**Background**

Rubber moulders, tyre fitters and goods-inward inspectors check the hardness of rubber at the press or on the bench. They need a hand-held Shore A durometer with a dial and pointer, which works without batteries. We make small precision instruments and expect to sell 8,000 a year.

**Goals**

- Meet ISO 868 and ASTM D2240, type A.
- Show 0 to 100 points in one turn of the pointer, within 1 point, on a scale at least 45 mm across.
- Let the user reset zero without tools. The setting must then hold.
- Keep its reading after a knock on the tip or a sudden lift off the sample.
- Let a calibration bench reach the force and protrusion settings once a year without disturbing the indicating mechanism, and show if anyone has opened them.

**Constraints**

- Tip, fixed by the standards: flat 0.79 ± 0.03 mm, cone 35 ± 0.25°, shank 1.25 ± 0.15 mm, 500 HV or harder.
- Protrusion 2.50 ± 0.04 mm through a 2.5 to 3.1 mm hole. The contact face reaches at least 6 mm from the axis.
- Tip force rises evenly from 0.55 N at 0 to 8.05 N at 100, within 0.075 N.
- The user presses with up to 12.5 N, holding the instrument upright.
- It also fits our customers' test stands, which have an M7 x 0.5 internal thread above the instrument.
- At most 130 mm high, 70 mm wide and 32 mm deep, and at most 250 g.
- Indoor use at room temperature, with talc and rubber dust in the air. No liquids.
- Factory cost, calibrated, at most €60.
- Our finest gear hob is module 0.3. Fitting and calibration are hand work with ordinary bench tools.

# The design

**What the standards leave to settle**

1. The force line fixes the rate: (8.05 - 0.55) / 2.5 = 3.0 N/mm. One point is 0.025 mm, or 0.075 N, so the whole force tolerance is one point. Springs and friction matter more here than strength.

2. At 100 points a 12.5 N push leaves 12.5 - 8.05 = 4.45 N to seat the foot. The hand's force must bypass the measuring spindle. It runs through cap, upper stem, case, lower stem and foot, and the cap stays clear of the spindle.

**One pointer turn from 2.5 mm**

3. A rack driving the pointer's own pinion would be simplest. That pinion needs a pitch diameter of 2.5 / π = 0.80 mm, which at module 0.3 is under three teeth. So I add one step-up stage: a 14-tooth pinion on the rack and a 58-tooth wheel driving an 11-tooth centre pinion. One turn takes π x 0.3 x 14 x 11 / 58 = 2.502 mm. A 57-tooth wheel would read 1.8 points low at 100.

4. Unshifted 20° pinions undercut below about 17 teeth. Shifting the pinions outward by 0.4 module brings that limit to just over 10. The wheels shift inward equally, so the centres stay 10.35 mm apart.

5. Backlash would show as a dead band. A second 58-tooth wheel on the centre pinion winds a hairspring, which holds all flanks one way.

**Knocks must not reach the gears**

6. Teeth cut straight into the spindle save a piece, but pass every knock to the gears. Instead the rack is a bronze sleeve on the spindle, sprung up against a cross pin. In a knock the spindle runs ahead in a slot with 3.7 mm of free run, more than its 3.0 mm travel. The rack follows by its spring alone: 0.7 x (13.2 - 9.5) = 2.6 N at zero.

7. On a sudden lift-off the pin does drive the rack down. At the stop the rack can run on against its spring, so the gears are not halted dead.

**Hitting both ends of the force line**

8. A single 3.0 N/mm spring would need its rate within 1% (0.075 / 7.5). Coiled to 8%, it could be 0.6 N out at 100. A rate adjuster costs more pieces and bench time. The rack spring is already there and opposes the main spring, so their rates add: 2.3 + 0.7 N/mm. Nine measured grades of rack spring, 0.04 N/mm apart, bring each pair within about 0.02 N/mm.

9. A nut on the spindle sets the force at zero. Its 0.5 mm pitch gives 0.5 x 2.3 = 1.15 N a turn. A set screw locks it on plain metal below the thread.

**Spindle, foot and case**

10. The spindle is hardened 420 stainless, 3.95 mm, running dry in two phosphor bronze bushes 53 mm apart face to face. With 0.03 mm play the tip wanders about 0.015 + 0.03 x 28.2 / 63.1 = 0.03 mm. At rest the indenter has at least 0.6 mm round it in the foot's hole.

11. A stop screw ends the downward travel. A pin in a slotted guide stops the spindle 0.5 mm past full scale and keeps it from turning. The main spring is then 8 mm long, against about 6.2 mm solid.

12. Shims under a fixed foot would set protrusion in steps. The foot screws on M11 x 0.5 instead, where 0.04 mm is 29° of turn. A lock ring jams it and a tamper label covers the joint. Foot and ring can be forced off together, under about the torque that jammed them, and a plain band round both would stay whole. So the label has a tab, 6 mm wide, that runs 11 mm along the case, which stays still.

13. A case machined from bar would lose over half its blank as chips. Under the cost aim and at 8,000 a year I choose zinc die casting, with lugs and stem bosses cast in and a wall of about 2.2 mm. The stems are brass, pressed in 6.5 mm, and their knurls take the torque.

**Zero and reading**

14. Turning the pointer on its pivot would mean opening the window. The aluminium bezel turns instead and carries the dial by a tab. Three dog screws hold it in a groove of the case, a wavy ring removes rattle, and a knurled screw clamps it through a shoe.

15. The ticks end on a 52.8 mm circle, 1.66 mm apart. Without figures the tens would have to be counted from the top, and are easily miscounted. So they are engraved inside the ring of triangles, from 0 to 90, and the 0 also stands for 100. Ring and bezel bring the width to 62 mm.

**How the pieces are made**

- Case: die-cast, then turned, drilled, tapped, polished and chromed. It needs draft, and stock on its seats.
- Stems, bushes, cap, foot, lock ring, nut, pillars, collet, stud, hub and lock screw: turned from bar, with thread reliefs and lead-ins. The foot's face is ground.
- Spindle and indenter: turned, hardened and ground. The indenter is O1 steel at 54 HRC.
- Rack: turned, slotted and toothed, with an eye through which its pin is driven.
- Pinions and take-up arbor: O1 steel, turned, hardened, pivots ground. The pinions are hobbed and need free run-out.
- Wheels, plate, bridge, cover, guide, pointer, shoe and wavy ring: stamped. Gear and jewel seats are reamed afterwards, and the wheels' teeth are hobbed.
- Dial: laser-cut, engraved, painted.
- Bezel: turned from extruded tube and polished.
- Window and dial ring: injection moulded in acrylic and ABS, with draft and a flat for the gate.
- Springs: coiled, measured and paired. The hairspring is bent from flat bronze wire.

**Bought in**

- Six ruby jewels, 1 x 2 x 1 mm
- M2 screws: ISO 7045, ISO 4026 and dog-point ISO 4028
- Three grooved pins, DIN 1474, 2 x 6
- Tamper label, die-cut with a tab

**Order of assembly**

1. Press the bushes into the stems and the stems into the case.
2. Lay in rack spring and rack from the back. Slide the spindle up through them, fit the stop screw and drive both cross pins.
3. Fit slotted guide, plate pin, indenter, main spring, nut and set screw.
4. Build the movement on its plate. Solder the hairspring to its stud, wind it half a turn and peg the first wheel.
5. Put the movement in from the front, turned 6°. Swing it into the rack against the plate pin, screw it down and pull the peg.
6. Fit wavy ring, dial, bezel and dog screws. Press on the pointer, backing the pinion through the spindle's middle hole.
7. Set the force while the nut lies open. Fit lock ring and foot, set the protrusion and jam the ring.
8. Cement in dial ring and window. Fit shoe, lock screw, cover, cap and label.

**Check against the brief**

- Tip: met as drawn, at 0.79 mm, 35° and 1.25 mm; 54 HRC is about 580 HV. Ground tolerances to be measured.
- Protrusion: 2.50 mm as drawn, and the 0.04 mm allowed is 29° of the foot. To be measured with the ring jammed, which can shift the foot in its thread.
- Foot: met, with a 3 mm hole (2.5 to 3.1) and a flat reaching 7.4 mm from the axis (at least 6).
- Force: to be tested. The spring pair may use 0.02 x 2.5 = 0.05 N at 100, leaving 0.025 N for setting, friction and the hairspring, which pulls harder as it winds.
- Pointer within 1 point: to be tested. The gear ratio costs 0.1 point.
- Scale: met, 52.8 mm across (at least 45), with figures at the tens. They take a little more engraving time.
- Zero without tools: met. Holding under use is to be tested.
- Knock and lift-off: to be tested. Lift-off is harder on the gears.
- Calibration access: met, but not every setting is sealed yet. Removing the foot uncovers nut, main spring and indenter. Even if foot and lock ring are forced round together, one turn carries them π x 16 = 50 mm past the case, and only 2.7 mm of the label's tab is free between ring and case. So the label must tear or come unstuck. How well it sticks to the case, and so whether it always shows an opening, is to be tested. The stop screw under the cap sets where the tip rests, and needs a seal of its own, which isn't in the model yet. There is no rate adjuster, so a wrong span needs another measured main spring.
- 12.5 N push: met. The smallest shoulder, upper stem on case, has 13 mm², so about 1 N/mm², where die-cast zinc yields at about 200.
- Stand thread: met, M7 x 0.5. The stop screw stays at least 2.4 mm inside the stub.
- Size: met, 115 x 62 x 27.4 mm over the cover screws (at most 130 x 70 x 32).
- Mass: met, 220 g (at most 250).
- Dust: to be tested. Only the window is sealed, and the foot hole is open.
- Cost: not costed, so the €60 is open until pieces, fitting and calibration are priced. The cast case, stamped plates and graded springs serve it.

Two trade-offs remain. Used on its side, the instrument loses the moving weight's 0.14 N or so, about two points. And repairing the movement means taking off the bezel and pulling the pointer. The window can stay in, as the pointer sweeps 51 mm and the dial ring's bore is 53 mm.

design.py (build123d, millimetres) builds the pieces and their assembly, and ends with product, the parts list, where each made piece names the folder of its shop programs. Its other words: bodies: what moves as one, the first standing still; joins: how the copies of a body hold; joints: a tree, each at 0 in the pose drawn; after: joints that move first; holds_by: the pair that keeps a setting, or hand, or load; flexible: thin and springy; stops: copies that meet at the end of a range; couples: gears, screws, belts and cables; followers: pushed along until they touch; springs: their two ends; order: each copy with the way it comes from, and how far; show: about six seconds of the product at work; stands: false if it is held, hung or bolted down; comes_out: pulls right out; in_place: wound, tied or threaded where it sits; yearly: how many are made in a year; spec: the ratings, loads, sizes and flows of such a product; turn: leaves its place by turning; tolerances: datums, sizes and fits that matter, by piece. Part 1 of 2:

FILE: design.py
"""Analog Shore A durometer: a sprung indenter drives a pointer through a shockproof rack and one step-up stage."""
from math import acos, atan, cos, degrees, pi, radians, sin, tan

from build123d import *


HEIGHT, DIAL_Z = 115, 66
EDGE, KNURL_DEPTH = 0.3, 0.3
PRESS, TURNED_PRESS = 0.02, 0.03  # interference of ground or knurled seats, and of plain turned ones
PLAY = 0.03  # running clearance
FINE_PITCH, COARSE = 0.5, {2: 0.4, 3: 0.5}
RELIEF_W, RELIEF_DROP = 1, 0.7  # a thread's relief, and how far it is under the diameter
TOMMY_D = 1.5  # holes for a tommy bar or hook wrench

# Indenter and foot, ISO 868 / ASTM D2240 type A
STROKE, TIP_D, TIP_ANGLE, SHANK_D = 2.5, 0.79, 35, 1.25
CONE_H = (SHANK_D - TIP_D) / 2 / tan(radians(TIP_ANGLE / 2))
FOOT_D, FOOT_L, FOOT_CHAMFER = 16, 30.5, 0.6
LABEL_Z, LABEL_L, LABEL_T = 29.2, 7.5, 0.1
TAB_W, TAB_REACH = 6, 17.6  # the label's tab lies on the case, and ends this far from the spindle's axis
FOOT_HOLE, FOOT_FLOOR, OVERTRAVEL = 3, 1.5, 0.5
TRAVEL = STROKE + OVERTRAVEL
FOOT_THREAD, FOOT_THREAD_DEPTH, LOCK_RING_L = 11, 13.5, 4  # M11 x 0.5 sets the protrusion, and a ring locks it
WRENCH_ANGLES, WRENCH_DEPTH = (0, 90, 180, 270), 1.2  # wherever the ring comes to rest, one of its holes is clear of the bezel
SHANK_L, INDENTER_COLLAR_Z, INDENTER_TOMMY_Z, INDENTER_RELIEF_D = 3.5, 5.5, 7.2, 1.5
INDENTER_THREAD, INDENTER_THREAD_L, INDENTER_TAP_L = 2, 3.5, 4.2

# Bought parts
SCREW_D, SCREW_L, SCREW_HEAD_D, SCREW_HEAD_H = 2, 5, 4, 1.6  # ISO 7045
SCREW_HOLE, TAP_DEPTH, SET_SCREW_L = 2.4, 5.5, 3
DOG_SCREW_L, DOG_D, DOG_L = 2.5, 1, 0.7  # ISO 4028
PIN_D, PIN_L, PIN_SWELL = 2, 6, 0.08  # DIN 1474: the ridges of its grooved half grip a drilled hole; drawn as a swelling
JEWEL_BORE, JEWEL_D, JEWEL_T = 1, 2, 1
JEWEL_SEAT = JEWEL_D - PRESS

# Gear train: pi x 0.3 x 14 x 11 / 58 = 2.502 mm a turn of the pointer
MODULE, PRESSURE_ANGLE, BACKLASH = 0.3, 20, 0.03
SHIFT = 0.4  # the pinions are shifted out, the wheels in
RACK_PINION_TEETH, WHEEL_TEETH, CENTRE_TEETH = 14, 58, 11
RACK_D, RACK_GAPS = 6.5, range(-5, 6)  # gaps counted from the pinion
RACK_LINE, RACK_EASE = RACK_D / 2 - MODULE, 0.06  # the pinion stands off by RACK_EASE, and the hairspring takes up the play
MESH = MODULE * (WHEEL_TEETH + CENTRE_TEETH) / 2
RACK_PINION_R = MODULE * RACK_PINION_TEETH / 2
TRAIN_ANGLE = degrees(acos((RACK_LINE + RACK_EASE + SHIFT * MODULE + RACK_PINION_R) / MESH))
RACK_PINION_AT = (-MESH * cos(radians(TRAIN_ANGLE)), -MESH * sin(radians(TRAIN_ANGLE)))
CENTRE, TAKE_UP_AT = (0, 0), (0, MESH)
ARBORS = [CENTRE, TAKE_UP_AT, RACK_PINION_AT]
WHEEL_T, WHEEL_BORE = 1.5, 2.5
WHEEL_HOLE_D, WHEEL_HOLE_R, WHEEL_HOLES = 3, 5, 5
ARBOR_D, ARBOR_COLLAR_D = 2, 3.5
PIVOT_D, PIVOT_L, END_SHAKE = 0.965, 1.2, 0.15
HAND_TAPER, HAND_TAPER_L = 1 / 100, 2  # the end of the centre pivot, which takes the pointer's hub

# Levels: distances from the spindle's axis toward the viewer
CASE_BACK, GUIDE_SEAT, PLATE_SEAT, CASE_FRONT = -6, -3, 9.5, 13.2
COCK_FACE, BRIDGE_FACE, HAIR_LEVEL = -2.5, 4.5, 8
RACK_PINION_BACK, COLLAR_BACK, WHEEL_BACK, CENTRE_TEETH_FRONT = -1.8, 4.9, 5.3, 7.2
BEZEL_BACK, BEZEL_SCREW_LEVEL, BEZEL_FRONT = 8.5, 11.7, 19
LOCK_LEVEL, DIAL_BACK, POINTER_BACK = 4.5, 13.8, 15.2

# Case and cover
CASE_D, ROOM_D, RECESS_D = 55, 50.6, 53
CASE_DRAFT, CASE_FILLET = 1.5, 1.2
GROOVE_D, GROOVE_W, BEZEL_PLAY = 56.2, 1.2, 0.1
GROOVE_FRONT = BEZEL_SCREW_LEVEL + DOG_D / 2
BOSS_R, BOSS_W = 20.3, 11
SEAT_R, SEAT_D, STEM_HOLE = 26.8, 10, 8
LUG_R, LUG_D, GUIDE_LUG_FRONT, GUIDE_POCKET_D = 23, 5, 1.5, 6.5
COVER_ANGLES, GUIDE_ANGLES = (45, 135, 225, 315), (63, 117)
PLATE_ANGLES = COVER_ANGLES[1:]
COVER_D, COVER_T = CASE_D - 2 * EDGE, 0.8

# Stems and cap
STEM_D, CAP_D, CAP_H, CAP_RIBS = 9, 15, 5.5, 40
MOUNT_THREAD, MOUNT_L = 7, 8.5  # M7 x 0.5 mount for a test stand
CAP_THREAD_L, CAP_HOLE_L, STEM_BORE, STEM_L = 10, 15, 4.3, 2
STOP_BORE, STOP_DEPTH, STOP_HOLE, STOP_WEB = 4.5, 7, 3.2, 1  # the stop screw stays inside the mount over the whole travel
SPIGOT_D, SPIGOT_L = STEM_HOLE + PRESS, SEAT_R - BOSS_R
SPIGOT_KNURL, SPIGOT_RIBS, SPIGOT_KNURL_DEPTH = (-3.5, -0.5), 50, 0.15  # a straight knurl cuts into the case and takes the torque
NECK_D, NECK_L, LOWER_STEM_L = 9.8, 1.2, 17
SPRING_SEAT_D, SPRING_SEAT_L, SKIRT_BORE, SKIRT_L = 8, 1, 8.8, 5
BUSH_BORE, BUSH_D, BUSH_L = 4, 6, 5
BUSH_CLOSING = 0.02  # what the bores lose when bushes and stems are pressed in
UPPER_SEAT_Z, LOWER_SEAT_Z = DIAL_Z + SEAT_R, DIAL_Z - SEAT_R
CAP_Z = UPPER_SEAT_Z + STEM_L
CAP_L = HEIGHT - CAP_Z
SPRING_TOP_Z = LOWER_SEAT_Z - LOWER_STEM_L + SKIRT_L + SPRING_SEAT_L

# Spindle and guide
SPINDLE_Z, SPINDLE_D = 9, BUSH_BORE - BUSH_CLOSING - PLAY
TAIL_D, TAIL_L, NUT_THREAD, SPINDLE_THREAD_END = 3.3, 5.5, 4, 12
STOP_Z = CAP_Z + MOUNT_L - STOP_DEPTH
SPINDLE_L, SPINDLE_TOP_D, SPINDLE_TOP_L = STOP_Z - SPINDLE_Z, 3, 4.5
PIN_RISE, PIN_BACK, GUIDE_T, SLOT_W = 13.5, -4.5, 0.8, 2.1
SLOT_PLAY = (SLOT_W - PIN_D) / 2
SLOT_ENDS = (PIN_RISE - 0.5, PIN_RISE + TRAVEL - SLOT_PLAY)
EAR_X, EAR_Y = LUG_R * cos(radians(GUIDE_ANGLES[0])), LUG_R * sin(radians(GUIDE_ANGLES[0]))
EAR_R = GUIDE_POCKET_D / 2 - SLOT_PLAY  # the guide is located by its ears in the case's pockets
GUIDE_HALF = [(4, 10, 3), (EAR_X + EAR_R, 18, 3), *[(EAR_X + x, EAR_Y + EAR_R, EAR_R - PLAY) for x in (EAR_R, -EAR_R)], (EAR_X - EAR_R, 19.3, 1)]

# Shockproof rack: a sleeve on the spindle, sprung up against a pin. It lags behind a knock on the tip, and runs on when the spindle snaps back
RACK_Z, RACK_L, RACK_PIN_H = 51.5, 12, 4
RACK_LAG, RACK_EYE_D = 3.5, 2.4  # the pin is driven in through an eye at the slot's top
RACK_MIDDLE = DIAL_Z + RACK_PINION_AT[1] - RACK_Z
# The spindle's middle hole takes a tommy bar, and the stake that backs the centre pivot while the pointer is pushed on
SPINDLE_HOLES = [(RACK_Z + RACK_PIN_H, PIN_D), (DIAL_Z, TOMMY_D), (DIAL_Z + PIN_RISE, PIN_D)]

# Springs and nut: 0.55 N + 3 N/mm at the tip; the moving weight and the hairspring give TARE of it
# The two springs push against each other, so their rates add: the rack spring's grade sets the span, and the nut the zero force
ZERO_FORCE, RATE, TARE, SHEAR_MODULUS = 0.55, 3, 0.17, 81500
RACK_RATE, RATE_STEP, RATE_GRADES = 0.7, 0.04, range(-4, 5)  # N/mm; nine grades match any main spring within 8 % to RATE +- 0.02
RACK_WIRE, RACK_SPRING_D, RACK_SPRING_L, RACK_SPRING_FREE, RACK_SPRING_POCKET = 0.5, 5.5, 9.5, 13.2, 6
SPRING_RATE, SPRING_WIRE, SPRING_D, SPRING_L = RATE - RACK_RATE, 0.8, 7.6, 11
SPRING_FREE = SPRING_L + (ZERO_FORCE - TARE + RACK_RATE * (RACK_SPRING_FREE - RACK_SPRING_L)) / SPRING_RATE
NUT_D, NUT_BODY_L, NUT_PILOT_D, NUT_L = 9.5, 7, 5.7, 9
NUT_MOUTH_D, NUT_MOUTH_L, NUT_SCREW_H, NUT_TOMMY_ANGLES = 4.2, 4, 2, (210, 330)
NUT_Z = SPRING_TOP_Z - SPRING_L - NUT_BODY_L

# Hairspring, collet and stud; the spring is wound up by HAIR_PREWIND degrees at zero
HAIR_T, HAIR_W, HAIR_PITCH = 0.1, 0.5, 0.6
HAIR_HALF_TURNS, HAIR_HOOK_R, HAIR_PREWIND = 14, 0.3, 180
HAIR_START, HAIR_INNER_LEG, HAIR_OUTER_LEG = 1.2, 0.7, 5.2
HAIR_RADII = [HAIR_START + HAIR_INNER_LEG + HAIR_HOOK_R + HAIR_PITCH * (i + 0.5) / 2 for i in range(HAIR_HALF_TURNS)]
HAIR_END = (HAIR_RADII[-1] + HAIR_PITCH / 4 + HAIR_HOOK_R + HAIR_OUTER_LEG, -2 * HAIR_HOOK_R)
COLLET_D, COLLET_L, HAIR_HOLE = 3.6, 2, 0.55
STUD_D, STUD_L, STUD_HOLE, STUD_TIP_D = 2.6, 2.2, 2, 1.6
STUD_AT = (TAKE_UP_AT[0] + HAIR_END[0] - STUD_D / 2, TAKE_UP_AT[1] + HAIR_END[1] + (HAIR_T + STUD_TIP_D) / 2)

# Main plate, pillars and bridge
PLATE_D, PLATE_T, BRIDGE_T, BRIDGE_BEND_R = RECESS_D - 0.08, 1.5, 1, 1
PILLARS, PILLAR_D, PILLAR_L = [(-11, 1.2), (11, 0)], 4.5, PLATE_SEAT - BRIDGE_FACE
PILLAR_HOLE, PILOT_HOLES, PILOT_L = 2.5, (3.2, 3.3), 0.8  # the wider hole takes up the error of pitch
COCK_LEFT, COCK_RIGHT, COCK_ROOT, BRIDGE_EDGE = -15, -3.8, -3.6, -3
COCK_KNEE = COCK_ROOT - 2 * BRIDGE_BEND_R - BRIDGE_T
BRIDGE_OUTLINE = [(COCK_RIGHT, BRIDGE_EDGE, 0.5), (19.5, BRIDGE_EDGE, 3), (0, 15, 3.5), (COCK_LEFT, 2, 3.5)]
COCK_OUTLINE = [(COCK_LEFT, -11.6, 2.5), (-2.7, -11.6, 2.5), (-2.7, -8.3, 1.5), (COCK_RIGHT, -7.2, 1)]
MESHING_TURN, SWING_HOLE = 6, 4.5  # the movement goes in turned, and is swung into the rack until this hole's wall meets a pin in the case
PLATE_PIN_AT, SWING_HOLE_AT = (0, -LUG_R), ((SWING_HOLE - PIN_D) / 2, -LUG_R)
PEG_HOLE_AT = (RACK_PINION_AT[0], RACK_PINION_AT[1] - WHEEL_HOLE_R)  # meanwhile a peg through the first wheel keeps the hairspring wound
PLATE_SEATS = [(at, JEWEL_SEAT) for at in ARBORS] + [(at, PILLAR_HOLE) for at in PILLARS] + [(STUD_AT, STUD_HOLE), (SWING_HOLE_AT, SWING_HOLE)]
BRIDGE_SEATS = [(at, JEWEL_SEAT) for at in ARBORS] + list(zip(PILLARS, PILOT_HOLES))

# Bezel and what it carries: the dial lies behind its flange, ring and window in front
BEZEL_D, BEZEL_KNURL_D, BEZEL_RIBS = 60.6, 62, 168
BEZEL_OPENING, BEZEL_CHAMFER, LIP_CHAMFER, RING_BORE = 56.4, 0.8, 0.5, 53
BEZEL_BORE, DIAL_D, FLANGE_BORE, FLANGE_T, LIP_H = 58, 57.7, 53.6, 0.6, 0.8
KNURL_FROM, KNURL_TO = 1.9, 6
KEY_D, KEY_R, KEY_ANGLE = 2, 28.7, 90
BEZEL_SCREW_ANGLES, BEZEL_SCREW_R = (30, 150, 270), 30.9  # set flush with the knurl, only their dogs reach the groove
DIAL_T, DIAL_HOLE, WINDOW_D, WINDOW_T, WINDOW_RISE = 0.6, 3, 56.2, 1.8, 0.7
MOULD_DRAFT, GATE_FLAT_R, RING_LAND = 1, 27.95, 0.5
WAVE_D, WAVE_BORE, WAVE_T, WAVE_GAP, WAVE_CREST, WAVE_BEND_R = 57.5, 52, 0.2, 2, 19.4, 1
WAVE_LIFT = 0.6  # free, the wavy ring stands this much higher, which leaves the dial clear of the pointer
BEZEL_L, DIAL_SEAT = BEZEL_FRONT - BEZEL_BACK, DIAL_BACK + DIAL_T - BEZEL_BACK
RING_BACK, WINDOW_BACK = DIAL_BACK + DIAL_T + FLANGE_T, BEZEL_FRONT - LIP_H - WINDOW_T
RING_H, WAVE_H = WINDOW_BACK - RING_BACK, DIAL_BACK - CASE_FRONT - WAVE_T

# Scale and pointer
POINTS, TICK_OUTER_R, TICK_INNER_RADII = 100, 26.4, (23.3, 24.9)
TICK_W, TICK_DEPTH = 0.3, 0.3
MARKS, MARK_R, MARK_SIDE = 10, 21.7, 1.5
FIGURE_R, FIGURE_SIZE = 17.5, 4
POINTER_HALF = [(0.2, -8.2, 0.2), (0.8, -7.4, 0.2), (0.4, -5.9, 1), (0.6, -1.5, 0.2),  # spade tail
                (1.5, -0.6, 1), (1.5, 0.6, 1), (0.6, 1.5, 0.2), (0.15, 25.5, 0.1)]  # eye and blade
HUB_D, HUB_BOSS_D = 3.4, 1.8
POINTER_T, POINTER_HOLE = 0.2, 2
HUB_BORE, HUB_FLANGE_T, HUB_H = 0.95, 0.4, 0.6
HUB_TAIL_L, HUB_RIVET_D, HUB_RIVET_H, HUB_PIPE_D, HUB_PIPE_L = 0.8, 2.6, 0.28, 1.6, 1.7
HUB_LEVEL = POINTER_BACK + POINTER_T

# Bezel lock
LOCK_ANGLE, LOCK_HEAD_D, LOCK_HEAD_H, LOCK_RIBS = 45, 9, 4, 28
LOCK_THREAD, LOCK_L, LOCK_SHANK_L = 3, 9, 2.3  # the plain shank centres the shoe
SHOE_T, SHOE_W, SHOE_HOLE, SHOE_CORNER, SHOE_BEND_R = 0.8, 6, 3.2, 0.5, 1.2
SHOE_TOE, SHOE_HEEL, SHOE_DROP = 5.5, -4.9, (BEZEL_D - CASE_D) / 2
TONGUE_W, TONGUE_L, TONGUE_HOLE, TONGUE_HOLE_L = 1.6, 1.8, 2, 2
TONGUE_LEVEL = LOCK_LEVEL + SHOE_HEEL - SHOE_T / 2


def polar(r, angle):
    return (r * cos(radians(angle)), r * sin(radians(angle)))


def lugs(angles):
    return [polar(LUG_R, a) for a in angles]


def mirrored(half):
    """A whole outline from its right half."""
    return half + [(-x, *rest) for x, *rest in reversed(half)]


def outline(corners, ease=fillet):
    """A face through corners (x, y) or (x, y, size of the rounding or chamfer)."""
    with BuildSketch() as face:
        with BuildLine():
            Polyline([c[:2] for c in corners], close=True)
        make_face()
        for x, y, size in (c for c in corners if len(c) == 3):
            ease(face.vertices().sort_by_distance((x, y, 0))[0], size)
    return face.sketch


def half_section(*corners):
    """The face to revolve about z, through corners (diameter, z) or (diameter, z, chamfer)."""
    return Plane.XZ * outline([(d / 2, *rest) for d, *rest in corners], chamfer)


def radial(angle, r, z):
    """A plane at radius r and height z that looks outward."""
    return Plane((*polar(r, angle), z), x_dir=(0, 0, 1), z_dir=(*polar(1, angle), 0))


def drill_depth(thread, depth):
    return depth + 2 * COARSE[thread]


def drilled_hole(d, depth):
    """The room of a blind hole that goes down from z = 0."""
    with BuildPart() as room:
        revolve(half_section((0, 0), (d, 0), (d, -depth), (0, -depth - 0.3 * d)))
    return room.part


def tapped_hole(thread, depth):
    with BuildPart() as room:
        add(drilled_hole(thread - COARSE[thread], drill_depth(thread, depth)))
        Cylinder(thread / 2, depth, align=(Align.CENTER, Align.CENTER, Align.MAX))
    return room.part


def knurl(d, ribs, low, high, depth=KNURL_DEPTH):
    """The grooves of a straight knurl."""
    with BuildPart() as grooves:
        with BuildSketch(Plane.XY.offset(low)):
            with PolarLocations(d / 2, ribs, 180 / ribs):
                RegularPolygon(depth, 4)
        extrude(amount=high - low)
    return grooves.part


def gear(teeth, shift, z):
    """The section of an involute gear at height z, with a tooth on +x."""
    pitch_r = MODULE * teeth / 2
    base_r, root_r, tip_r = pitch_r * cos(radians(PRESSURE_ANGLE)), pitch_r + (shift - 1.25) * MODULE, pitch_r + (shift + 1) * MODULE
    foot_r, thickness = max(base_r, root_r), MODULE * (pi / 2 + 2 * shift * tan(radians(PRESSURE_ANGLE))) - BACKLASH

    def involute(r):
        roll = acos(min(base_r / r, 1))
        return tan(roll) - roll

    def flank(r, tooth, side):
        half = thickness / (2 * pitch_r) + involute(pitch_r) - involute(r)
        return polar(r, 360 * tooth / teeth + side * degrees(half))

    with BuildSketch(Plane.XY.offset(z)) as face:
        with BuildLine():
            for tooth in range(teeth):
                for side in (-1, 1):
                    ThreePointArc([flank(r, tooth, side) for r in (foot_r, (foot_r + tip_r) / 2, tip_r)])
                    if root_r < base_r:
                        Line(flank(root_r, tooth, side), flank(base_r, tooth, side))
                RadiusArc(flank(tip_r, tooth, -1), flank(tip_r, tooth, 1), -tip_r)
                RadiusArc(flank(root_r, tooth, 1), flank(root_r, tooth + 1, -1), -root_r)
        make_face()
    return face.sketch


def case_room(beyond=0):
    """The cored inside of the case, drafted from the plate's seat to the back; the guide's lugs stand only in its rear half."""
    with BuildPart() as room:
        with BuildSketch(Plane.XY.offset(PLATE_SEAT + beyond)):
            Circle(ROOM_D / 2)
            with Locations((0, BOSS_R + BOSS_W / 2), (0, -BOSS_R - BOSS_W / 2)):
                RectangleRounded(BOSS_W, BOSS_W, CASE_FILLET / 2, mode=Mode.SUBTRACT)
            for angle in COVER_ANGLES:
                SlotCenterPoint(polar(CASE_D / 2, angle), polar(LUG_R, angle), LUG_D, mode=Mode.SUBTRACT)
            offset(amount=-CASE_FILLET)
            offset(amount=CASE_FILLET)
        extrude(amount=CASE_BACK - PLATE_SEAT - 2 * beyond)
        draft(room.faces().filter_by(Plane.XY, reverse=True), Plane.XY.offset(PLATE_SEAT), -CASE_DRAFT)
        with BuildSketch(Plane.XY.offset(GUIDE_LUG_FRONT)):
            for angle in GUIDE_ANGLES:
                SlotCenterPoint(polar(CASE_D / 2, angle), polar(LUG_R, angle), LUG_D)
        extrude(amount=CASE_BACK - GUIDE_LUG_FRONT - 1, taper=-CASE_DRAFT, mode=Mode.SUBTRACT)
        fillet([edge for edge in room.edges(Select.NEW) if edge.bounding_box().size.Z > 1], CASE_FILLET / 2)
    return room.part


def make_case():
    seat_d, groove_back = BEZEL_BORE - BEZEL_PLAY, GROOVE_FRONT - GROOVE_W
    with BuildPart() as case:
        revolve(half_section((0, CASE_BACK), (CASE_D, CASE_BACK, EDGE), (CASE_D, BEZEL_BACK), (seat_d, BEZEL_BACK, EDGE),
                             (seat_d, groove_back), (GROOVE_D, groove_back), (GROOVE_D, GROOVE_FRONT), (seat_d, GROOVE_FRONT),
                             (seat_d, CASE_FRONT, EDGE), (RECESS_D, CASE_FRONT, EDGE), (RECESS_D, PLATE_SEAT), (0, PLATE_SEAT)))
        add(case_room(), mode=Mode.SUBTRACT)
        with Locations(radial(90, CASE_D / 2, 0), radial(270, CASE_D / 2, 0)):
            CounterBoreHole(STEM_HOLE / 2, SEAT_D / 2, CASE_D / 2 - SEAT_R, STEM_HOLE)
        with Locations(radial(LOCK_ANGLE, CASE_D / 2, LOCK_LEVEL)):
            Hole(LOCK_THREAD / 2, LOCK_L)
        with Locations(radial(LOCK_ANGLE, CASE_D / 2, TONGUE_LEVEL)):
            add(drilled_hole(TONGUE_HOLE, TONGUE_HOLE_L), mode=Mode.SUBTRACT)
        with Locations((*PLATE_PIN_AT, PLATE_SEAT)):
            add(drilled_hole(PIN_D, PIN_L / 2 + EDGE), mode=Mode.SUBTRACT)
        with BuildSketch(Plane.XY.offset(GUIDE_SEAT)):
            with Locations(lugs(GUIDE_ANGLES)):
                Circle(GUIDE_POCKET_D / 2)
        extrude(amount=CASE_BACK - GUIDE_SEAT, mode=Mode.SUBTRACT)
        for angles, level, flip in ((PLATE_ANGLES, PLATE_SEAT, 0), (COVER_ANGLES, CASE_BACK, 180), (GUIDE_ANGLES, GUIDE_SEAT, 180)):
            with Locations([Location((x, y, level), (flip, 0, 0)) for x, y in lugs(angles)]):
                add(tapped_hole(SCREW_D, TAP_DEPTH), mode=Mode.SUBTRACT)
    return case.part


def make_back_cover():
    with BuildPart() as cover:
        with BuildSketch():
            Circle(COVER_D / 2)
            with Locations(lugs(COVER_ANGLES)):
                Circle(SCREW_HOLE / 2, mode=Mode.SUBTRACT)
        extrude(amount=COVER_T)
    return cover.part


def make_upper_stem():
    """A threaded stub for the cap or a test stand; the stop screw's head rests on a web inside it."""
    relief_d, top, bush_floor, stop = MOUNT_THREAD - RELIEF_DROP, STEM_L + MOUNT_L, BUSH_L - SPIGOT_L, STOP_Z - UPPER_SEAT_Z
    with BuildPart() as stem:
        revolve(half_section((BUSH_D, -SPIGOT_L), (SPIGOT_D, -SPIGOT_L, EDGE), (SPIGOT_D, 0), (STEM_D, 0),
                             (STEM_D, STEM_L), (relief_d, STEM_L), (relief_d, STEM_L + RELIEF_W), (MOUNT_THREAD, STEM_L + RELIEF_W),
                             (MOUNT_THREAD, top, EDGE), (STOP_BORE, top), (STOP_BORE, stop), (STOP_HOLE, stop), (STOP_HOLE, stop - STOP_WEB),
                             (STEM_BORE, stop - STOP_WEB), (STEM_BORE, bush_floor), (BUSH_D, bush_floor)))
        add(knurl(SPIGOT_D, SPIGOT_RIBS, *SPIGOT_KNURL, SPIGOT_KNURL_DEPTH), mode=Mode.SUBTRACT)
    return stem.part


def make_lower_stem():
    """Seats the main spring from below and the rack spring from above."""
    ledge, skirt, pocket = SPRING_TOP_Z - LOWER_SEAT_Z, SKIRT_L - LOWER_STEM_L, RACK_Z - RACK_SPRING_L - LOWER_SEAT_Z
    with BuildPart() as stem:
        revolve(half_section((SKIRT_BORE, -LOWER_STEM_L), (FOOT_THREAD, -LOWER_STEM_L, EDGE), (FOOT_THREAD, -NECK_L, EDGE),
                             (NECK_D, -NECK_L), (NECK_D, 0), (SPIGOT_D, 0), (SPIGOT_D, SPIGOT_L, EDGE),
                             (RACK_SPRING_POCKET, SPIGOT_L), (RACK_SPRING_POCKET, pocket), (STEM_BORE, pocket), (STEM_BORE, ledge + BUSH_L),
                             (BUSH_D, ledge + BUSH_L), (BUSH_D, ledge), (SPRING_SEAT_D, ledge), (SPRING_SEAT_D, skirt), (SKIRT_BORE, skirt)))
        add(knurl(SPIGOT_D, SPIGOT_RIBS, *SPIGOT_KNURL, SPIGOT_KNURL_DEPTH), rotation=(180, 0, 0), mode=Mode.SUBTRACT)
    return stem.part


def make_guide_bush():
    with BuildPart() as bush:
        revolve(half_section((BUSH_BORE, 0), (BUSH_D + TURNED_PRESS, 0, EDGE), (BUSH_D + TURNED_PRESS, BUSH_L, EDGE), (BUSH_BORE, BUSH_L)))
    return bush.part


def make_cap():
    """A knurled head on a sleeve, which seats on the stem's collar and stays clear of the spindle."""
    core, head = MOUNT_THREAD - FINE_PITCH, CAP_L - CAP_H
    with BuildPart() as cap:
        revolve(half_section((MOUNT_THREAD, 0), (STEM_D, 0), (STEM_D, head), (CAP_D, head, EDGE), (CAP_D, CAP_L, EDGE), (0, CAP_L),
                             (0, CAP_HOLE_L + 0.3 * core), (core, CAP_HOLE_L), (core, CAP_THREAD_L), (MOUNT_THREAD, CAP_THREAD_L)))
        add(knurl(CAP_D, CAP_RIBS, head, CAP_L), mode=Mode.SUBTRACT)
    return cap.part


def make_foot():
    core, thread_end = FOOT_THREAD - FINE_PITCH, FOOT_L - FOOT_THREAD_DEPTH
    with BuildPart() as foot:
        revolve(half_section((FOOT_HOLE, 0), (FOOT_D, 0, FOOT_CHAMFER), (FOOT_D, FOOT_L, EDGE), (FOOT_THREAD, FOOT_L),
                             (FOOT_THREAD, thread_end), (core, thread_end), (core, FOOT_FLOOR), (FOOT_HOLE, FOOT_FLOOR)))
    return foot.part


def make_lock_ring():
    """Jammed against the foot with a hook wrench; the seal covers its holes and the joint."""
    with BuildPart() as ring:
        revolve(half_section((FOOT_THREAD, 0), (FOOT_D, 0, EDGE), (FOOT_D, LOCK_RING_L, EDGE), (FOOT_THREAD, LOCK_RING_L)))
        with Locations([radial(a, FOOT_D / 2, LOCK_RING_L / 2) for a in WRENCH_ANGLES]):
            add(drilled_hole(TOMMY_D, WRENCH_DEPTH), mode=Mode.SUBTRACT)
    return ring.part


def make_tamper_label():
    """Wound round foot and lock ring; its tab bends out on to the case, which stays still when they turn."""
    rise = DIAL_Z - LABEL_Z
    with BuildPart() as label:
        for grow, mode in ((LABEL_T, Mode.ADD), (0, Mode.SUBTRACT)):
            Cylinder(FOOT_D / 2 + grow, rise, align=(Align.CENTER, Align.CENTER, Align.MIN), mode=mode)
            with Locations((0, 0, rise)):
                Cylinder(CASE_D / 2 + grow, CASE_D, rotation=(90, 0, 0), mode=mode)
        with Locations((0, 0, LABEL_L)):
            Box(TAB_REACH, TAB_W, rise - LABEL_L, align=(Align.MAX, Align.CENTER, Align.MIN), mode=Mode.INTERSECT)
        add(tube(FOOT_D, FOOT_D + 2 * LABEL_T, LABEL_L))
    return label.part


def make_indenter():
    relief_end = SPINDLE_Z + RELIEF_W
    with BuildPart() as indenter:
        revolve(half_section((0, 0), (TIP_D, 0), (SHANK_D, CONE_H), (SHANK_D, SHANK_L), (TAIL_D, INDENTER_COLLAR_Z), (TAIL_D, SPINDLE_Z),
                             (INDENTER_RELIEF_D, SPINDLE_Z), (INDENTER_RELIEF_D, relief_end), (INDENTER_THREAD, relief_end),
                             (INDENTER_THREAD, SPINDLE_Z + INDENTER_THREAD_L, EDGE), (0, SPINDLE_Z + INDENTER_THREAD_L)))
        with Locations(radial(90, 0, INDENTER_TOMMY_Z)):
            Hole(TOMMY_D / 2)
    return indenter.part


def make_spindle():
    relief_end, shoulder = SPINDLE_THREAD_END + RELIEF_W, SPINDLE_L - SPINDLE_TOP_L
    with BuildPart() as spindle:
        revolve(half_section((0, 0), (TAIL_D, 0), (TAIL_D, TAIL_L), (NUT_THREAD, TAIL_L + EDGE), (NUT_THREAD, SPINDLE_THREAD_END),
                             (TAIL_D, SPINDLE_THREAD_END), (TAIL_D, relief_end), (SPINDLE_D, relief_end),
                             (SPINDLE_D, shoulder, EDGE), (SPINDLE_TOP_D, shoulder), (SPINDLE_TOP_D, SPINDLE_L), (0, SPINDLE_L)))
        for z, d in SPINDLE_HOLES:
            with Locations(radial(90, 0, z - SPINDLE_Z)):
                Hole(d / 2)
        with Locations(Rot(180, 0, 0)):
            add(tapped_hole(INDENTER_THREAD, INDENTER_TAP_L), mode=Mode.SUBTRACT)
        with Locations((0, 0, SPINDLE_L)):
            add(tapped_hole(SCREW_D, TAP_DEPTH + EDGE), mode=Mode.SUBTRACT)
    return spindle.part


def make_rack():
    slope, eye = tan(radians(PRESSURE_ANGLE)), RACK_PIN_H + RACK_LAG
    gap = [(-RACK_LINE - h, (pi * MODULE / 2 + BACKLASH) / 2 + h * slope) for h in (-1.25 * MODULE, 1.25 * MODULE)]
    with BuildPart() as rack:
        revolve(half_section((BUSH_BORE, 0), (RACK_D, 0, EDGE), (RACK_D, RACK_L, EDGE), (BUSH_BORE, RACK_L)))
        with BuildSketch(Plane.XZ):
            with Locations([(0, RACK_MIDDLE + i * pi * MODULE) for i in RACK_GAPS]):
                Polygon(gap + [(x, -z) for x, z in reversed(gap)], align=None)
        extrude(amount=RACK_D, both=True, mode=Mode.SUBTRACT)
        with BuildSketch(Plane.XZ):
            SlotCenterPoint((0, (RACK_PIN_H + SLOT_PLAY + eye) / 2), (0, eye), SLOT_W)
        extrude(amount=-RACK_D, mode=Mode.SUBTRACT)
        with Locations(radial(90, 0, eye)):
            Hole(RACK_EYE_D / 2)
    return rack.part


def make_spring_nut():
    with BuildPart() as nut:
        revolve(half_section((NUT_MOUTH_D, 0), (NUT_D, 0, EDGE), (NUT_D, NUT_BODY_L, EDGE), (NUT_PILOT_D, NUT_BODY_L),
                             (NUT_PILOT_D, NUT_L, EDGE), (NUT_THREAD, NUT_L), (NUT_THREAD, NUT_MOUTH_L), (NUT_MOUTH_D, NUT_MOUTH_L)))
        with Locations(radial(90, NUT_D / 2, NUT_SCREW_H)):
            Hole(SCREW_D / 2, NUT_D / 2)
        with Locations([radial(a, NUT_D / 2, NUT_SCREW_H) for a in NUT_TOMMY_ANGLES]):
            add(drilled_hole(TOMMY_D, TOMMY_D), mode=Mode.SUBTRACT)
    return nut.part


def tube(bore, d, length):
    with BuildPart() as ring:
        with BuildSketch():
            Circle(d / 2)
            Circle(bore / 2, mode=Mode.SUBTRACT)
        extrude(amount=length)
    return ring.part


def make_main_spring():
    """The room that the coil takes."""
    return tube(SPRING_D - 2 * SPRING_WIRE, SPRING_D, SPRING_L)


def make_rack_spring():
    return tube(RACK_SPRING_D - 2 * RACK_WIRE, RACK_SPRING_D, RACK_SPRING_L)


def make_slotted_guide():
    with BuildPart() as guide:
        with BuildSketch():
            add(outline(mirrored(GUIDE_HALF)))
            SlotCenterPoint((0, sum(SLOT_ENDS) / 2), (0, SLOT_ENDS[1]), SLOT_W, mode=Mode.SUBTRACT)
            with Locations(lugs(GUIDE_ANGLES)):
                Circle(SCREW_HOLE / 2, mode=Mode.SUBTRACT)
        extrude(amount=GUIDE_T)
    return guide.part


def make_main_plate():
    with BuildPart() as plate:
        with BuildSketch():
            Circle(PLATE_D / 2)
            with Locations(*lugs(PLATE_ANGLES), PEG_HOLE_AT):
                Circle(SCREW_HOLE / 2, mode=Mode.SUBTRACT)
        extrude(amount=PLATE_T)
        for at, d in PLATE_SEATS:
            with Locations(at):
                Hole(d / 2)
    return plate.part


def make_bridge():
    """Lies under z = 0; its cock is cranked back past the spindle to carry the rack pinion."""
    inner, outer, drop = BRIDGE_BEND_R, BRIDGE_BEND_R + BRIDGE_T, COCK_FACE - BRIDGE_FACE
    with BuildPart() as bridge:
        with BuildSketch():
            add(outline([(COCK_RIGHT, COCK_ROOT), *BRIDGE_OUTLINE, (COCK_LEFT, COCK_ROOT)]))
        with BuildSketch(Plane.XY.offset(drop)):
            add(outline([(COCK_LEFT, COCK_KNEE), *COCK_OUTLINE, (COCK_RIGHT, COCK_KNEE)]))
        extrude(amount=-BRIDGE_T)
        with BuildSketch(Plane.YZ.offset(COCK_LEFT)):
            add(outline([(BRIDGE_EDGE, 0), (COCK_ROOT - outer, 0, outer), (COCK_ROOT - outer, drop, inner), (COCK_KNEE - EDGE, drop),
                         (COCK_KNEE - EDGE, drop - BRIDGE_T), (COCK_ROOT - inner, drop - BRIDGE_T, outer),
                         (COCK_ROOT - inner, -BRIDGE_T, inner), (BRIDGE_EDGE, -BRIDGE_T)]))
        extrude(amount=COCK_RIGHT - COCK_LEFT)
        for at, d in BRIDGE_SEATS:
            with Locations(at):
                Hole(d / 2)
    return bridge.part


def make_pillar():
    pilot_d, top = PILOT_HOLES[0] - PLAY, PILLAR_L + PLATE_T
    with BuildPart() as pillar:
        revolve(half_section((0, -PILOT_L), (pilot_d, -PILOT_L, EDGE), (pilot_d, 0), (PILLAR_D, 0), (PILLAR_D, PILLAR_L),
                             (PILLAR_HOLE + TURNED_PRESS, PILLAR_L), (PILLAR_HOLE + TURNED_PRESS, top, EDGE / 2), (0, top)))
        with Locations(Location((0, 0, -PILOT_L), (180, 0, 0))):
            add(tapped_hole(SCREW_D, TAP_DEPTH), mode=Mode.SUBTRACT)
    return pillar.part


def arbor(back_jewel, steps, tip=((PIVOT_D, PLATE_SEAT - END_SHAKE + PIVOT_L, 0.1),)):
    """The half section of an arbor, in levels: a pivot at each end, and steps (diameter, level) between the shoulders."""
    back, front = back_jewel + END_SHAKE, PLATE_SEAT - END_SHAKE
    return half_section((0, back - PIVOT_L), (PIVOT_D, back - PIVOT_L, 0.1), (PIVOT_D, back), (ARBOR_D, back), *steps,
                        (steps[-1][0] if steps else ARBOR_D, front, EDGE / 2), (PIVOT_D, front), *tip, (0, tip[-1][1]))


def wheel_seat(next_d):
    """Its lead-in ends in the shoulder that the collet is pressed against."""
    seat_d, end = WHEEL_BORE + PRESS, HAIR_LEVEL - COLLET_L / 2
    return [(seat_d, WHEEL_BACK), (seat_d, WHEEL_BACK + WHEEL_T), (seat_d - EDGE / 3, end), (next_d, end)]


def make_rack_pinion():
    with BuildPart() as pinion:
        revolve(arbor(COCK_FACE, [(ARBOR_D, WHEEL_BACK), *wheel_seat(ARBOR_D)]))
        extrude(gear(RACK_PINION_TEETH, SHIFT, RACK_PINION_BACK), WHEEL_BACK - RACK_PINION_BACK)
    return pinion.part


def make_centre_pinion():
    end = HUB_LEVEL + HUB_H
    with BuildPart() as pinion:
        revolve(arbor(BRIDGE_FACE, [], [(PIVOT_D, end - HAND_TAPER_L), (PIVOT_D - HAND_TAPER * HAND_TAPER_L, end, 0.1)]))
        extrude(gear(CENTRE_TEETH, SHIFT, COLLAR_BACK), CENTRE_TEETH_FRONT - COLLAR_BACK)
    return pinion.part


def make_take_up_arbor():
    collar = [(ARBOR_D, COLLAR_BACK), (ARBOR_COLLAR_D, COLLAR_BACK), (ARBOR_COLLAR_D, WHEEL_BACK)]
    with BuildPart() as shaft:
        revolve(arbor(BRIDGE_FACE, collar + wheel_seat(ARBOR_D + PRESS)))
    return shaft.part


def make_wheel():
    with BuildPart() as wheel:
        extrude(gear(WHEEL_TEETH, -SHIFT, 0), WHEEL_T)
        Hole(WHEEL_BORE / 2)
        with PolarLocations(WHEEL_HOLE_R, WHEEL_HOLES):
            Hole(WHEEL_HOLE_D / 2)
    return wheel.part


def make_hairspring():
    """A flat spiral of half circles; one leg is soldered in the collet, the other to the stud once the arbor stands in its jewel."""
    with BuildPart() as spring:
        with BuildLine() as path:
            last = Line((HAIR_START, 0), (HAIR_START + HAIR_INNER_LEG, 0))
            for r, angle in [(HAIR_HOOK_R, -90), *[(r, -180) for r in HAIR_RADII], (HAIR_HOOK_R, 90)]:
                last = JernArc(last @ 1, last % 1, r, angle)
            Line(last @ 1, HAIR_END)
        with BuildSketch(Plane.YZ.offset(HAIR_START)):
            Rectangle(HAIR_T, HAIR_W)
        sweep(path=path.wire())
    return spring.part


def make_collet():
    with BuildPart() as collet:
        add(tube(ARBOR_D, COLLET_D, COLLET_L))
        with Locations(radial(0, COLLET_D / 2, COLLET_L / 2)):
            Hole(HAIR_HOLE / 2, COLLET_D / 2)
    return collet.part


def make_stud():
    """The hairspring's leg lies on its step and upright against its tip, however the stud is turned."""
    step = HAIR_LEVEL + HAIR_W / 2 - PLATE_SEAT
    with BuildPart() as stud:
        revolve(half_section((0, -STUD_L), (STUD_TIP_D, -STUD_L), (STUD_TIP_D, step), (STUD_D, step), (STUD_D, 0),
                             (STUD_HOLE + TURNED_PRESS, 0), (STUD_HOLE + TURNED_PRESS, PLATE_T, EDGE), (0, PLATE_T)))
    return stud.part


def make_bezel():
    ring_seat = RING_BACK - BEZEL_BACK
    with BuildPart() as bezel:
        revolve(half_section((BEZEL_BORE, 0, EDGE), (BEZEL_D, 0), (BEZEL_D, KNURL_FROM), (BEZEL_KNURL_D, KNURL_FROM, EDGE),
                             (BEZEL_KNURL_D, KNURL_TO, EDGE), (BEZEL_D, KNURL_TO), (BEZEL_D, BEZEL_L, BEZEL_CHAMFER),
                             (BEZEL_OPENING, BEZEL_L, LIP_CHAMFER), (BEZEL_OPENING, ring_seat), (FLANGE_BORE, ring_seat),
                             (FLANGE_BORE, DIAL_SEAT), (BEZEL_BORE, DIAL_SEAT)))
        add(knurl(BEZEL_KNURL_D, BEZEL_RIBS, KNURL_FROM, KNURL_TO), mode=Mode.SUBTRACT)
        with BuildSketch():
            with Locations(polar(KEY_R, KEY_ANGLE)):
                Circle(KEY_D / 2)
        extrude(amount=DIAL_SEAT, mode=Mode.SUBTRACT)
        with Locations([radial(a, BEZEL_KNURL_D / 2, BEZEL_SCREW_LEVEL - BEZEL_BACK) for a in BEZEL_SCREW_ANGLES]):
            Hole(SCREW_D / 2, DOG_SCREW_L)
    return bezel.part


def make_window():
    rim, dome_r, taper = WINDOW_D / 2, WINDOW_D / 2 - RING_LAND, WINDOW_T * tan(radians(MOULD_DRAFT))
    with BuildPart() as window:
        with BuildSketch(Plane.XZ):
            with BuildLine():
                Polyline((dome_r, 0), (rim, 0), (rim - taper, WINDOW_T), (dome_r, WINDOW_T))
                for z in (0, WINDOW_T):
                    TangentArc((0, z + WINDOW_RISE), (dome_r, z), tangent=(1, 0))
                Line((0, WINDOW_RISE), (0, WINDOW_RISE + WINDOW_T))
            make_face()
        revolve()
        split(bisect_by=Plane.YZ.offset(GATE_FLAT_R), keep=Keep.BOTTOM)
    return window.part


def make_dial_ring():
    taper = 2 * RING_H * tan(radians(MOULD_DRAFT))
    with BuildPart() as ring:
        revolve(half_section((RING_BORE, 0), (WINDOW_D, 0), (WINDOW_D - taper, RING_H), (WINDOW_D - 2 * RING_LAND, RING_H), (RING_BORE + taper, RING_LAND)))
        split(bisect_by=Plane.YZ.offset(GATE_FLAT_R), keep=Keep.BOTTOM)
    return ring.part


def make_dial():
    with BuildPart() as dial:
        with BuildSketch():
            Circle(DIAL_D / 2)
            with Locations(polar(KEY_R, KEY_ANGLE)):
                Circle(KEY_D / 2 - BEZEL_PLAY)
        extrude(amount=DIAL_T)
        with BuildSketch(Plane.XY.offset(DIAL_T)):
            for i, inner_r in enumerate(TICK_INNER_RADII):
                with PolarLocations((inner_r + TICK_OUTER_R) / 2, POINTS // 2, 90 + i * 360 / POINTS):
                    Rectangle(TICK_OUTER_R - inner_r, TICK_W)
            with PolarLocations(MARK_R, MARKS, 90):
                RegularPolygon(MARK_SIDE / 3**0.5, 3)
            for i in range(MARKS):
                with Locations(polar(FIGURE_R, 90 - i * 360 / MARKS)):
                    Text(str(i * POINTS // MARKS), FIGURE_SIZE)
        extrude(amount=-TICK_DEPTH, mode=Mode.SUBTRACT)
        Hole(DIAL_HOLE / 2)
    return dial.part


def make_wavy_ring():
    """A gap-type wave spring: bends along three parallel lines give four crests, which press the dial against the bezel's flange."""
    half = [(WAVE_CREST, WAVE_H, WAVE_BEND_R), (DIAL_D / 2, 0), (DIAL_D / 2, WAVE_T), (WAVE_CREST, WAVE_H + WAVE_T, WAVE_BEND_R + WAVE_T)]
    with BuildPart() as ring:
        with BuildSketch(Plane.XZ):
            add(outline([(0, 0, WAVE_BEND_R + WAVE_T), *half, (0, WAVE_T, WAVE_BEND_R), *mirrored(half)[len(half):]]))
        extrude(amount=DIAL_D, both=True)
        Cylinder(WAVE_D / 2, BEZEL_L, mode=Mode.INTERSECT)
        Hole(WAVE_BORE / 2)
        Box(WAVE_D, WAVE_GAP, BEZEL_L, align=(Align.MIN, Align.CENTER, Align.CENTER), mode=Mode.SUBTRACT)
    return ring.part


def make_pointer():
    with BuildPart() as pointer:
        with BuildSketch():
            add(outline(mirrored(POINTER_HALF)))
            Circle(POINTER_HOLE / 2, mode=Mode.SUBTRACT)
        extrude(amount=POINTER_T)
    return pointer.part


def make_pointer_hub(tail_d=HUB_RIVET_D, tail_l=HUB_RIVET_H):
    """As riveted over the pointer, which lies under z = 0."""
    with BuildPart() as hub:
        revolve(half_section((HUB_BORE, -POINTER_T), (POINTER_HOLE, -POINTER_T), (POINTER_HOLE, 0), (HUB_D, 0), (HUB_D, HUB_FLANGE_T, 0.2),
                             (HUB_BOSS_D, HUB_FLANGE_T), (HUB_BOSS_D, HUB_H, 0.1), (HUB_BORE, HUB_H)))
        with Locations((0, 0, -POINTER_T - tail_l)):
            add(tube(HUB_BORE, tail_d, tail_l))
        with Locations((0, 0, -POINTER_T - HUB_PIPE_L)):
            add(tube(HUB_BORE, HUB_PIPE_D, HUB_PIPE_L))
    return hub.part


def make_lock_screw():
    relief_d, thread_top = LOCK_THREAD - RELIEF_DROP, -LOCK_SHANK_L - RELIEF_W
    with BuildPart() as screw:
        revolve(half_section((0, -LOCK_L), (LOCK_THREAD, -LOCK_L, EDGE), (LOCK_THREAD, thread_top), (relief_d, thread_top),
                             (relief_d, -LOCK_SHANK_L), (LOCK_THREAD, -LOCK_SHANK_L), (LOCK_THREAD, 0),
                             (LOCK_HEAD_D, 0, EDGE), (LOCK_HEAD_D, LOCK_HEAD_H, EDGE), (0, LOCK_HEAD_H)))
        add(knurl(LOCK_HEAD_D, LOCK_RIBS, 0, LOCK_HEAD_H), mode=Mode.SUBTRACT)
    return screw.part


def make_clamp_shoe():
    """Its toe lies on the bezel; its heel stands on the case, where a tongue in a hole keeps it from swivelling."""
    with BuildPart() as shoe:
        with BuildSketch(Plane.XZ):
            add(outline([(SHOE_TOE, 0), (SHOE_TOE, SHOE_T), (SHOE_HEEL - SHOE_T, SHOE_T, SHOE_BEND_R + SHOE_T), (SHOE_HEEL - SHOE_T, -SHOE_DROP),
                         (SHOE_HEEL, -SHOE_DROP), (SHOE_HEEL, 0, SHOE_BEND_R)]))
        extrude(amount=SHOE_W / 2, both=True)
        fillet(shoe.edges().filter_by(Axis.Z).group_by(Axis.X)[-1] + shoe.edges().filter_by(Axis.X).group_by(Axis.Z)[0], SHOE_CORNER)
        with Locations((SHOE_HEEL, 0, -SHOE_DROP)):
            Box(SHOE_T, TONGUE_W, TONGUE_L, align=(Align.MAX, Align.CENTER, Align.MAX))
        fillet(shoe.edges().filter_by(Axis.X).group_by(Axis.Z)[0], SHOE_CORNER)
        Hole(SHOE_HOLE / 2)
    return shoe.part


def make_screw():
    with BuildPart() as screw:
        revolve(half_section((0, -SCREW_L), (SCREW_D, -SCREW_L, 0.24), (SCREW_D, 0), (SCREW_HEAD_D, 0), (SCREW_HEAD_D, SCREW_HEAD_H), (0, SCREW_HEAD_H)))
        fillet(screw.edges().filter_by(GeomType.CIRCLE).sort_by(Axis.Z)[-1], 0.9)
        with Locations((0, 0, SCREW_HEAD_H)):
            Box(2, 0.5, 2, mode=Mode.SUBTRACT)
            Box(0.5, 2, 2, mode=Mode.SUBTRACT)
    return screw.part


def make_set_screw(length=SET_SCREW_L, dog=0):
    with BuildPart() as screw:
        revolve(half_section((0, dog - length), (SCREW_D, dog - length, 0.24), (SCREW_D, 0), (0, 0)))
        Cylinder(DOG_D / 2, length, align=(Align.CENTER, Align.CENTER, Align.MAX))
        with BuildSketch():
            RegularPolygon(0.45, 6, major_radius=False)
        extrude(amount=-1, mode=Mode.SUBTRACT)
    return screw.part


def make_grooved_pin():
    with BuildPart() as pin:
        revolve(half_section((0, 0), (PIN_D, 0, 0.2), (PIN_D, PIN_L / 2), (PIN_D + PIN_SWELL, PIN_L / 2 + EDGE),
                             (PIN_D + PIN_SWELL, PIN_L, 0.2), (0, PIN_L)))
    return pin.part


HEAD = Location((0, 0, DIAL_Z), (90, 0, 0))  # x to the right, y up, z the level
LOCK = HEAD * radial(LOCK_ANGLE, BEZEL_D / 2, LOCK_LEVEL).location


def in_head(level, at=(0, 0), turn=0):
    return HEAD * Location((*at, level), (0, 0, turn))

if __name__ == "__main__":
    screw, set_screw, bush, wheel, pillar = make_screw(), make_set_screw(), make_guide_bush(), make_wheel(), make_pillar()
    jewel, pin, dog_screw = tube(JEWEL_BORE, JEWEL_D, JEWEL_T), make_grooved_pin(), make_set_screw(DOG_SCREW_L, DOG_L)
    take_up_turn = 270 + (180 + (90 - TRAIN_ANGLE) * CENTRE_TEETH) / WHEEL_TEETH
    assembly = Compound(children=[
        HEAD * make_case(),  # Case-1
        in_head(CASE_BACK - COVER_T) * make_back_cover(),  # Back cover-1
        *[in_head(CASE_BACK - COVER_T, at) * Rot(180, 0, 0) * screw for at in lugs(COVER_ANGLES)],  # Cover screw
        Pos(0, 0, UPPER_SEAT_Z) * make_upper_stem(),  # Upper stem-1
        Pos(0, 0, LOWER_SEAT_Z) * make_lower_stem(),  # Lower stem-1
        *[Pos(0, 0, z) * bush for z in (UPPER_SEAT_Z - SPIGOT_L, SPRING_TOP_Z)],  # Guide bush
        Pos(0, 0, CAP_Z) * make_cap(),  # Cap-1
        Pos(0, 0, STROKE) * make_foot(),  # Foot-1
        Pos(0, 0, STROKE + FOOT_L) * make_lock_ring(),  # Lock ring-1
        Pos(0, 0, LABEL_Z) * make_tamper_label(),  # Tamper label-1
        Pos(0, 0, SPINDLE_Z) * make_spindle(),  # Spindle-1
        Pos(0, 0, 0) * make_indenter(),  # Indenter-1
        Pos(0, 0, NUT_Z) * make_spring_nut(),  # Spring nut-1
        radial(90, TAIL_D / 2 + SET_SCREW_L, NUT_Z + NUT_SCREW_H).location * set_screw,  # Set screw-1
        Pos(0, 0, SPRING_TOP_Z - SPRING_L) * make_main_spring(),  # Main spring-1
        Pos(0, 0, STOP_Z) * screw,  # Stop screw, thread lock-1
        in_head(PIN_BACK, (0, PIN_RISE)) * pin,  # Guide pin-1
        Pos(0, 0, RACK_Z) * make_rack(),  # Rack-1
        in_head(PIN_BACK, (0, RACK_Z + RACK_PIN_H - DIAL_Z)) * pin,  # Rack pin-1
        Pos(0, 0, RACK_Z - RACK_SPRING_L) * make_rack_spring(),  # Rack spring-1
        in_head(GUIDE_SEAT - GUIDE_T) * make_slotted_guide(),  # Slotted guide-1
        *[in_head(GUIDE_SEAT - GUIDE_T, at) * Rot(180, 0, 0) * screw for at in lugs(GUIDE_ANGLES)],  # Guide screw
        in_head(PLATE_SEAT) * make_main_plate(),  # Main plate-1
        in_head(PLATE_SEAT + PIN_L / 2, PLATE_PIN_AT) * Rot(180, 0, 0) * pin,  # Plate pin-1
        *[in_head(PLATE_SEAT + PLATE_T, at) * screw for at in lugs(PLATE_ANGLES)],  # Plate screw
        *[in_head(BRIDGE_FACE, at) * pillar for at in PILLARS],  # Pillar
        in_head(BRIDGE_FACE) * make_bridge(),  # Bridge-1
        *[in_head(BRIDGE_FACE - BRIDGE_T, at) * Rot(180, 0, 0) * screw for at in PILLARS],  # Bridge screw
        *[in_head(PLATE_SEAT, at) * jewel for at in ARBORS],  # Jewel
        *[in_head(BRIDGE_FACE - JEWEL_T, at) * jewel for at in (CENTRE, TAKE_UP_AT)],  # Jewel
        in_head(COCK_FACE - JEWEL_T, RACK_PINION_AT) * jewel,  # Jewel-6
        in_head(0, RACK_PINION_AT) * make_rack_pinion(),  # Rack pinion-1
        in_head(WHEEL_BACK, RACK_PINION_AT, TRAIN_ANGLE) * wheel,  # Wheel-1
        in_head(0, turn=TRAIN_ANGLE) * make_centre_pinion(),  # Centre pinion-1
        in_head(0, TAKE_UP_AT) * make_take_up_arbor(),  # Take-up arbor-1
        in_head(WHEEL_BACK, TAKE_UP_AT, take_up_turn) * wheel,  # Wheel-2
        in_head(HAIR_LEVEL - COLLET_L / 2, TAKE_UP_AT) * make_collet(),  # Collet-1
        in_head(HAIR_LEVEL, TAKE_UP_AT) * make_hairspring(),  # Hairspring-1
        in_head(PLATE_SEAT, STUD_AT) * make_stud(),  # Stud-1
        in_head(HUB_LEVEL) * make_pointer_hub(),  # Pointer hub-1
        in_head(POINTER_BACK) * make_pointer(),  # Pointer-1
        in_head(CASE_FRONT) * make_wavy_ring(),  # Wavy ring-1
        in_head(DIAL_BACK) * make_dial(),  # Dial-1
        in_head(RING_BACK) * make_dial_ring(),  # Dial ring-1
        in_head(WINDOW_BACK) * make_window(),  # Window-1
        in_head(BEZEL_BACK) * make_bezel(),  # Bezel-1
        *[HEAD * radial(a, BEZEL_SCREW_R, BEZEL_SCREW_LEVEL).location * dog_screw for a in BEZEL_SCREW_ANGLES],  # Bezel screw, thread lock
        LOCK * make_clamp_shoe(),  # Clamp shoe-1
        LOCK * Pos(0, 0, SHOE_T) * make_lock_screw(),  # Lock screw-1
    ])


def made(folder, material, finish, **more):
    return {"folder": folder, "material": material, "finish": finish, **more}


def thread(male, d, start, end):
    return {"male": male, "d": d, "pitch": COARSE.get(d, FINE_PITCH), "from": [0, 0, start], "to": [0, 0, end]}


def copies(name, last, first=1):
    return [f"{name}-{i}" for i in range(first, last + 1)]


def put(what, way, travel):
    return {"put": [what] if isinstance(what, str) else what, "from": way, "travel": travel}


def point(level, at=(0, 0), offset=(0, 0)):
    return list((in_head(level, at) * Pos(*offset)).position)


def outward(angle):
    return [cos(radians(angle)), 0, sin(radians(angle))]


UP, DOWN, FRONT, BACK = [0, 0, 1], [0, 0, -1], [0, -1, 0], [0, 1, 0]
BEZEL_SCREWS, STOP_SCREW = copies("Bezel screw, thread lock", 3), "Stop screw, thread lock-1"

product = {
    "name": "Analog Shore A durometer",
    "yearly": 8000,
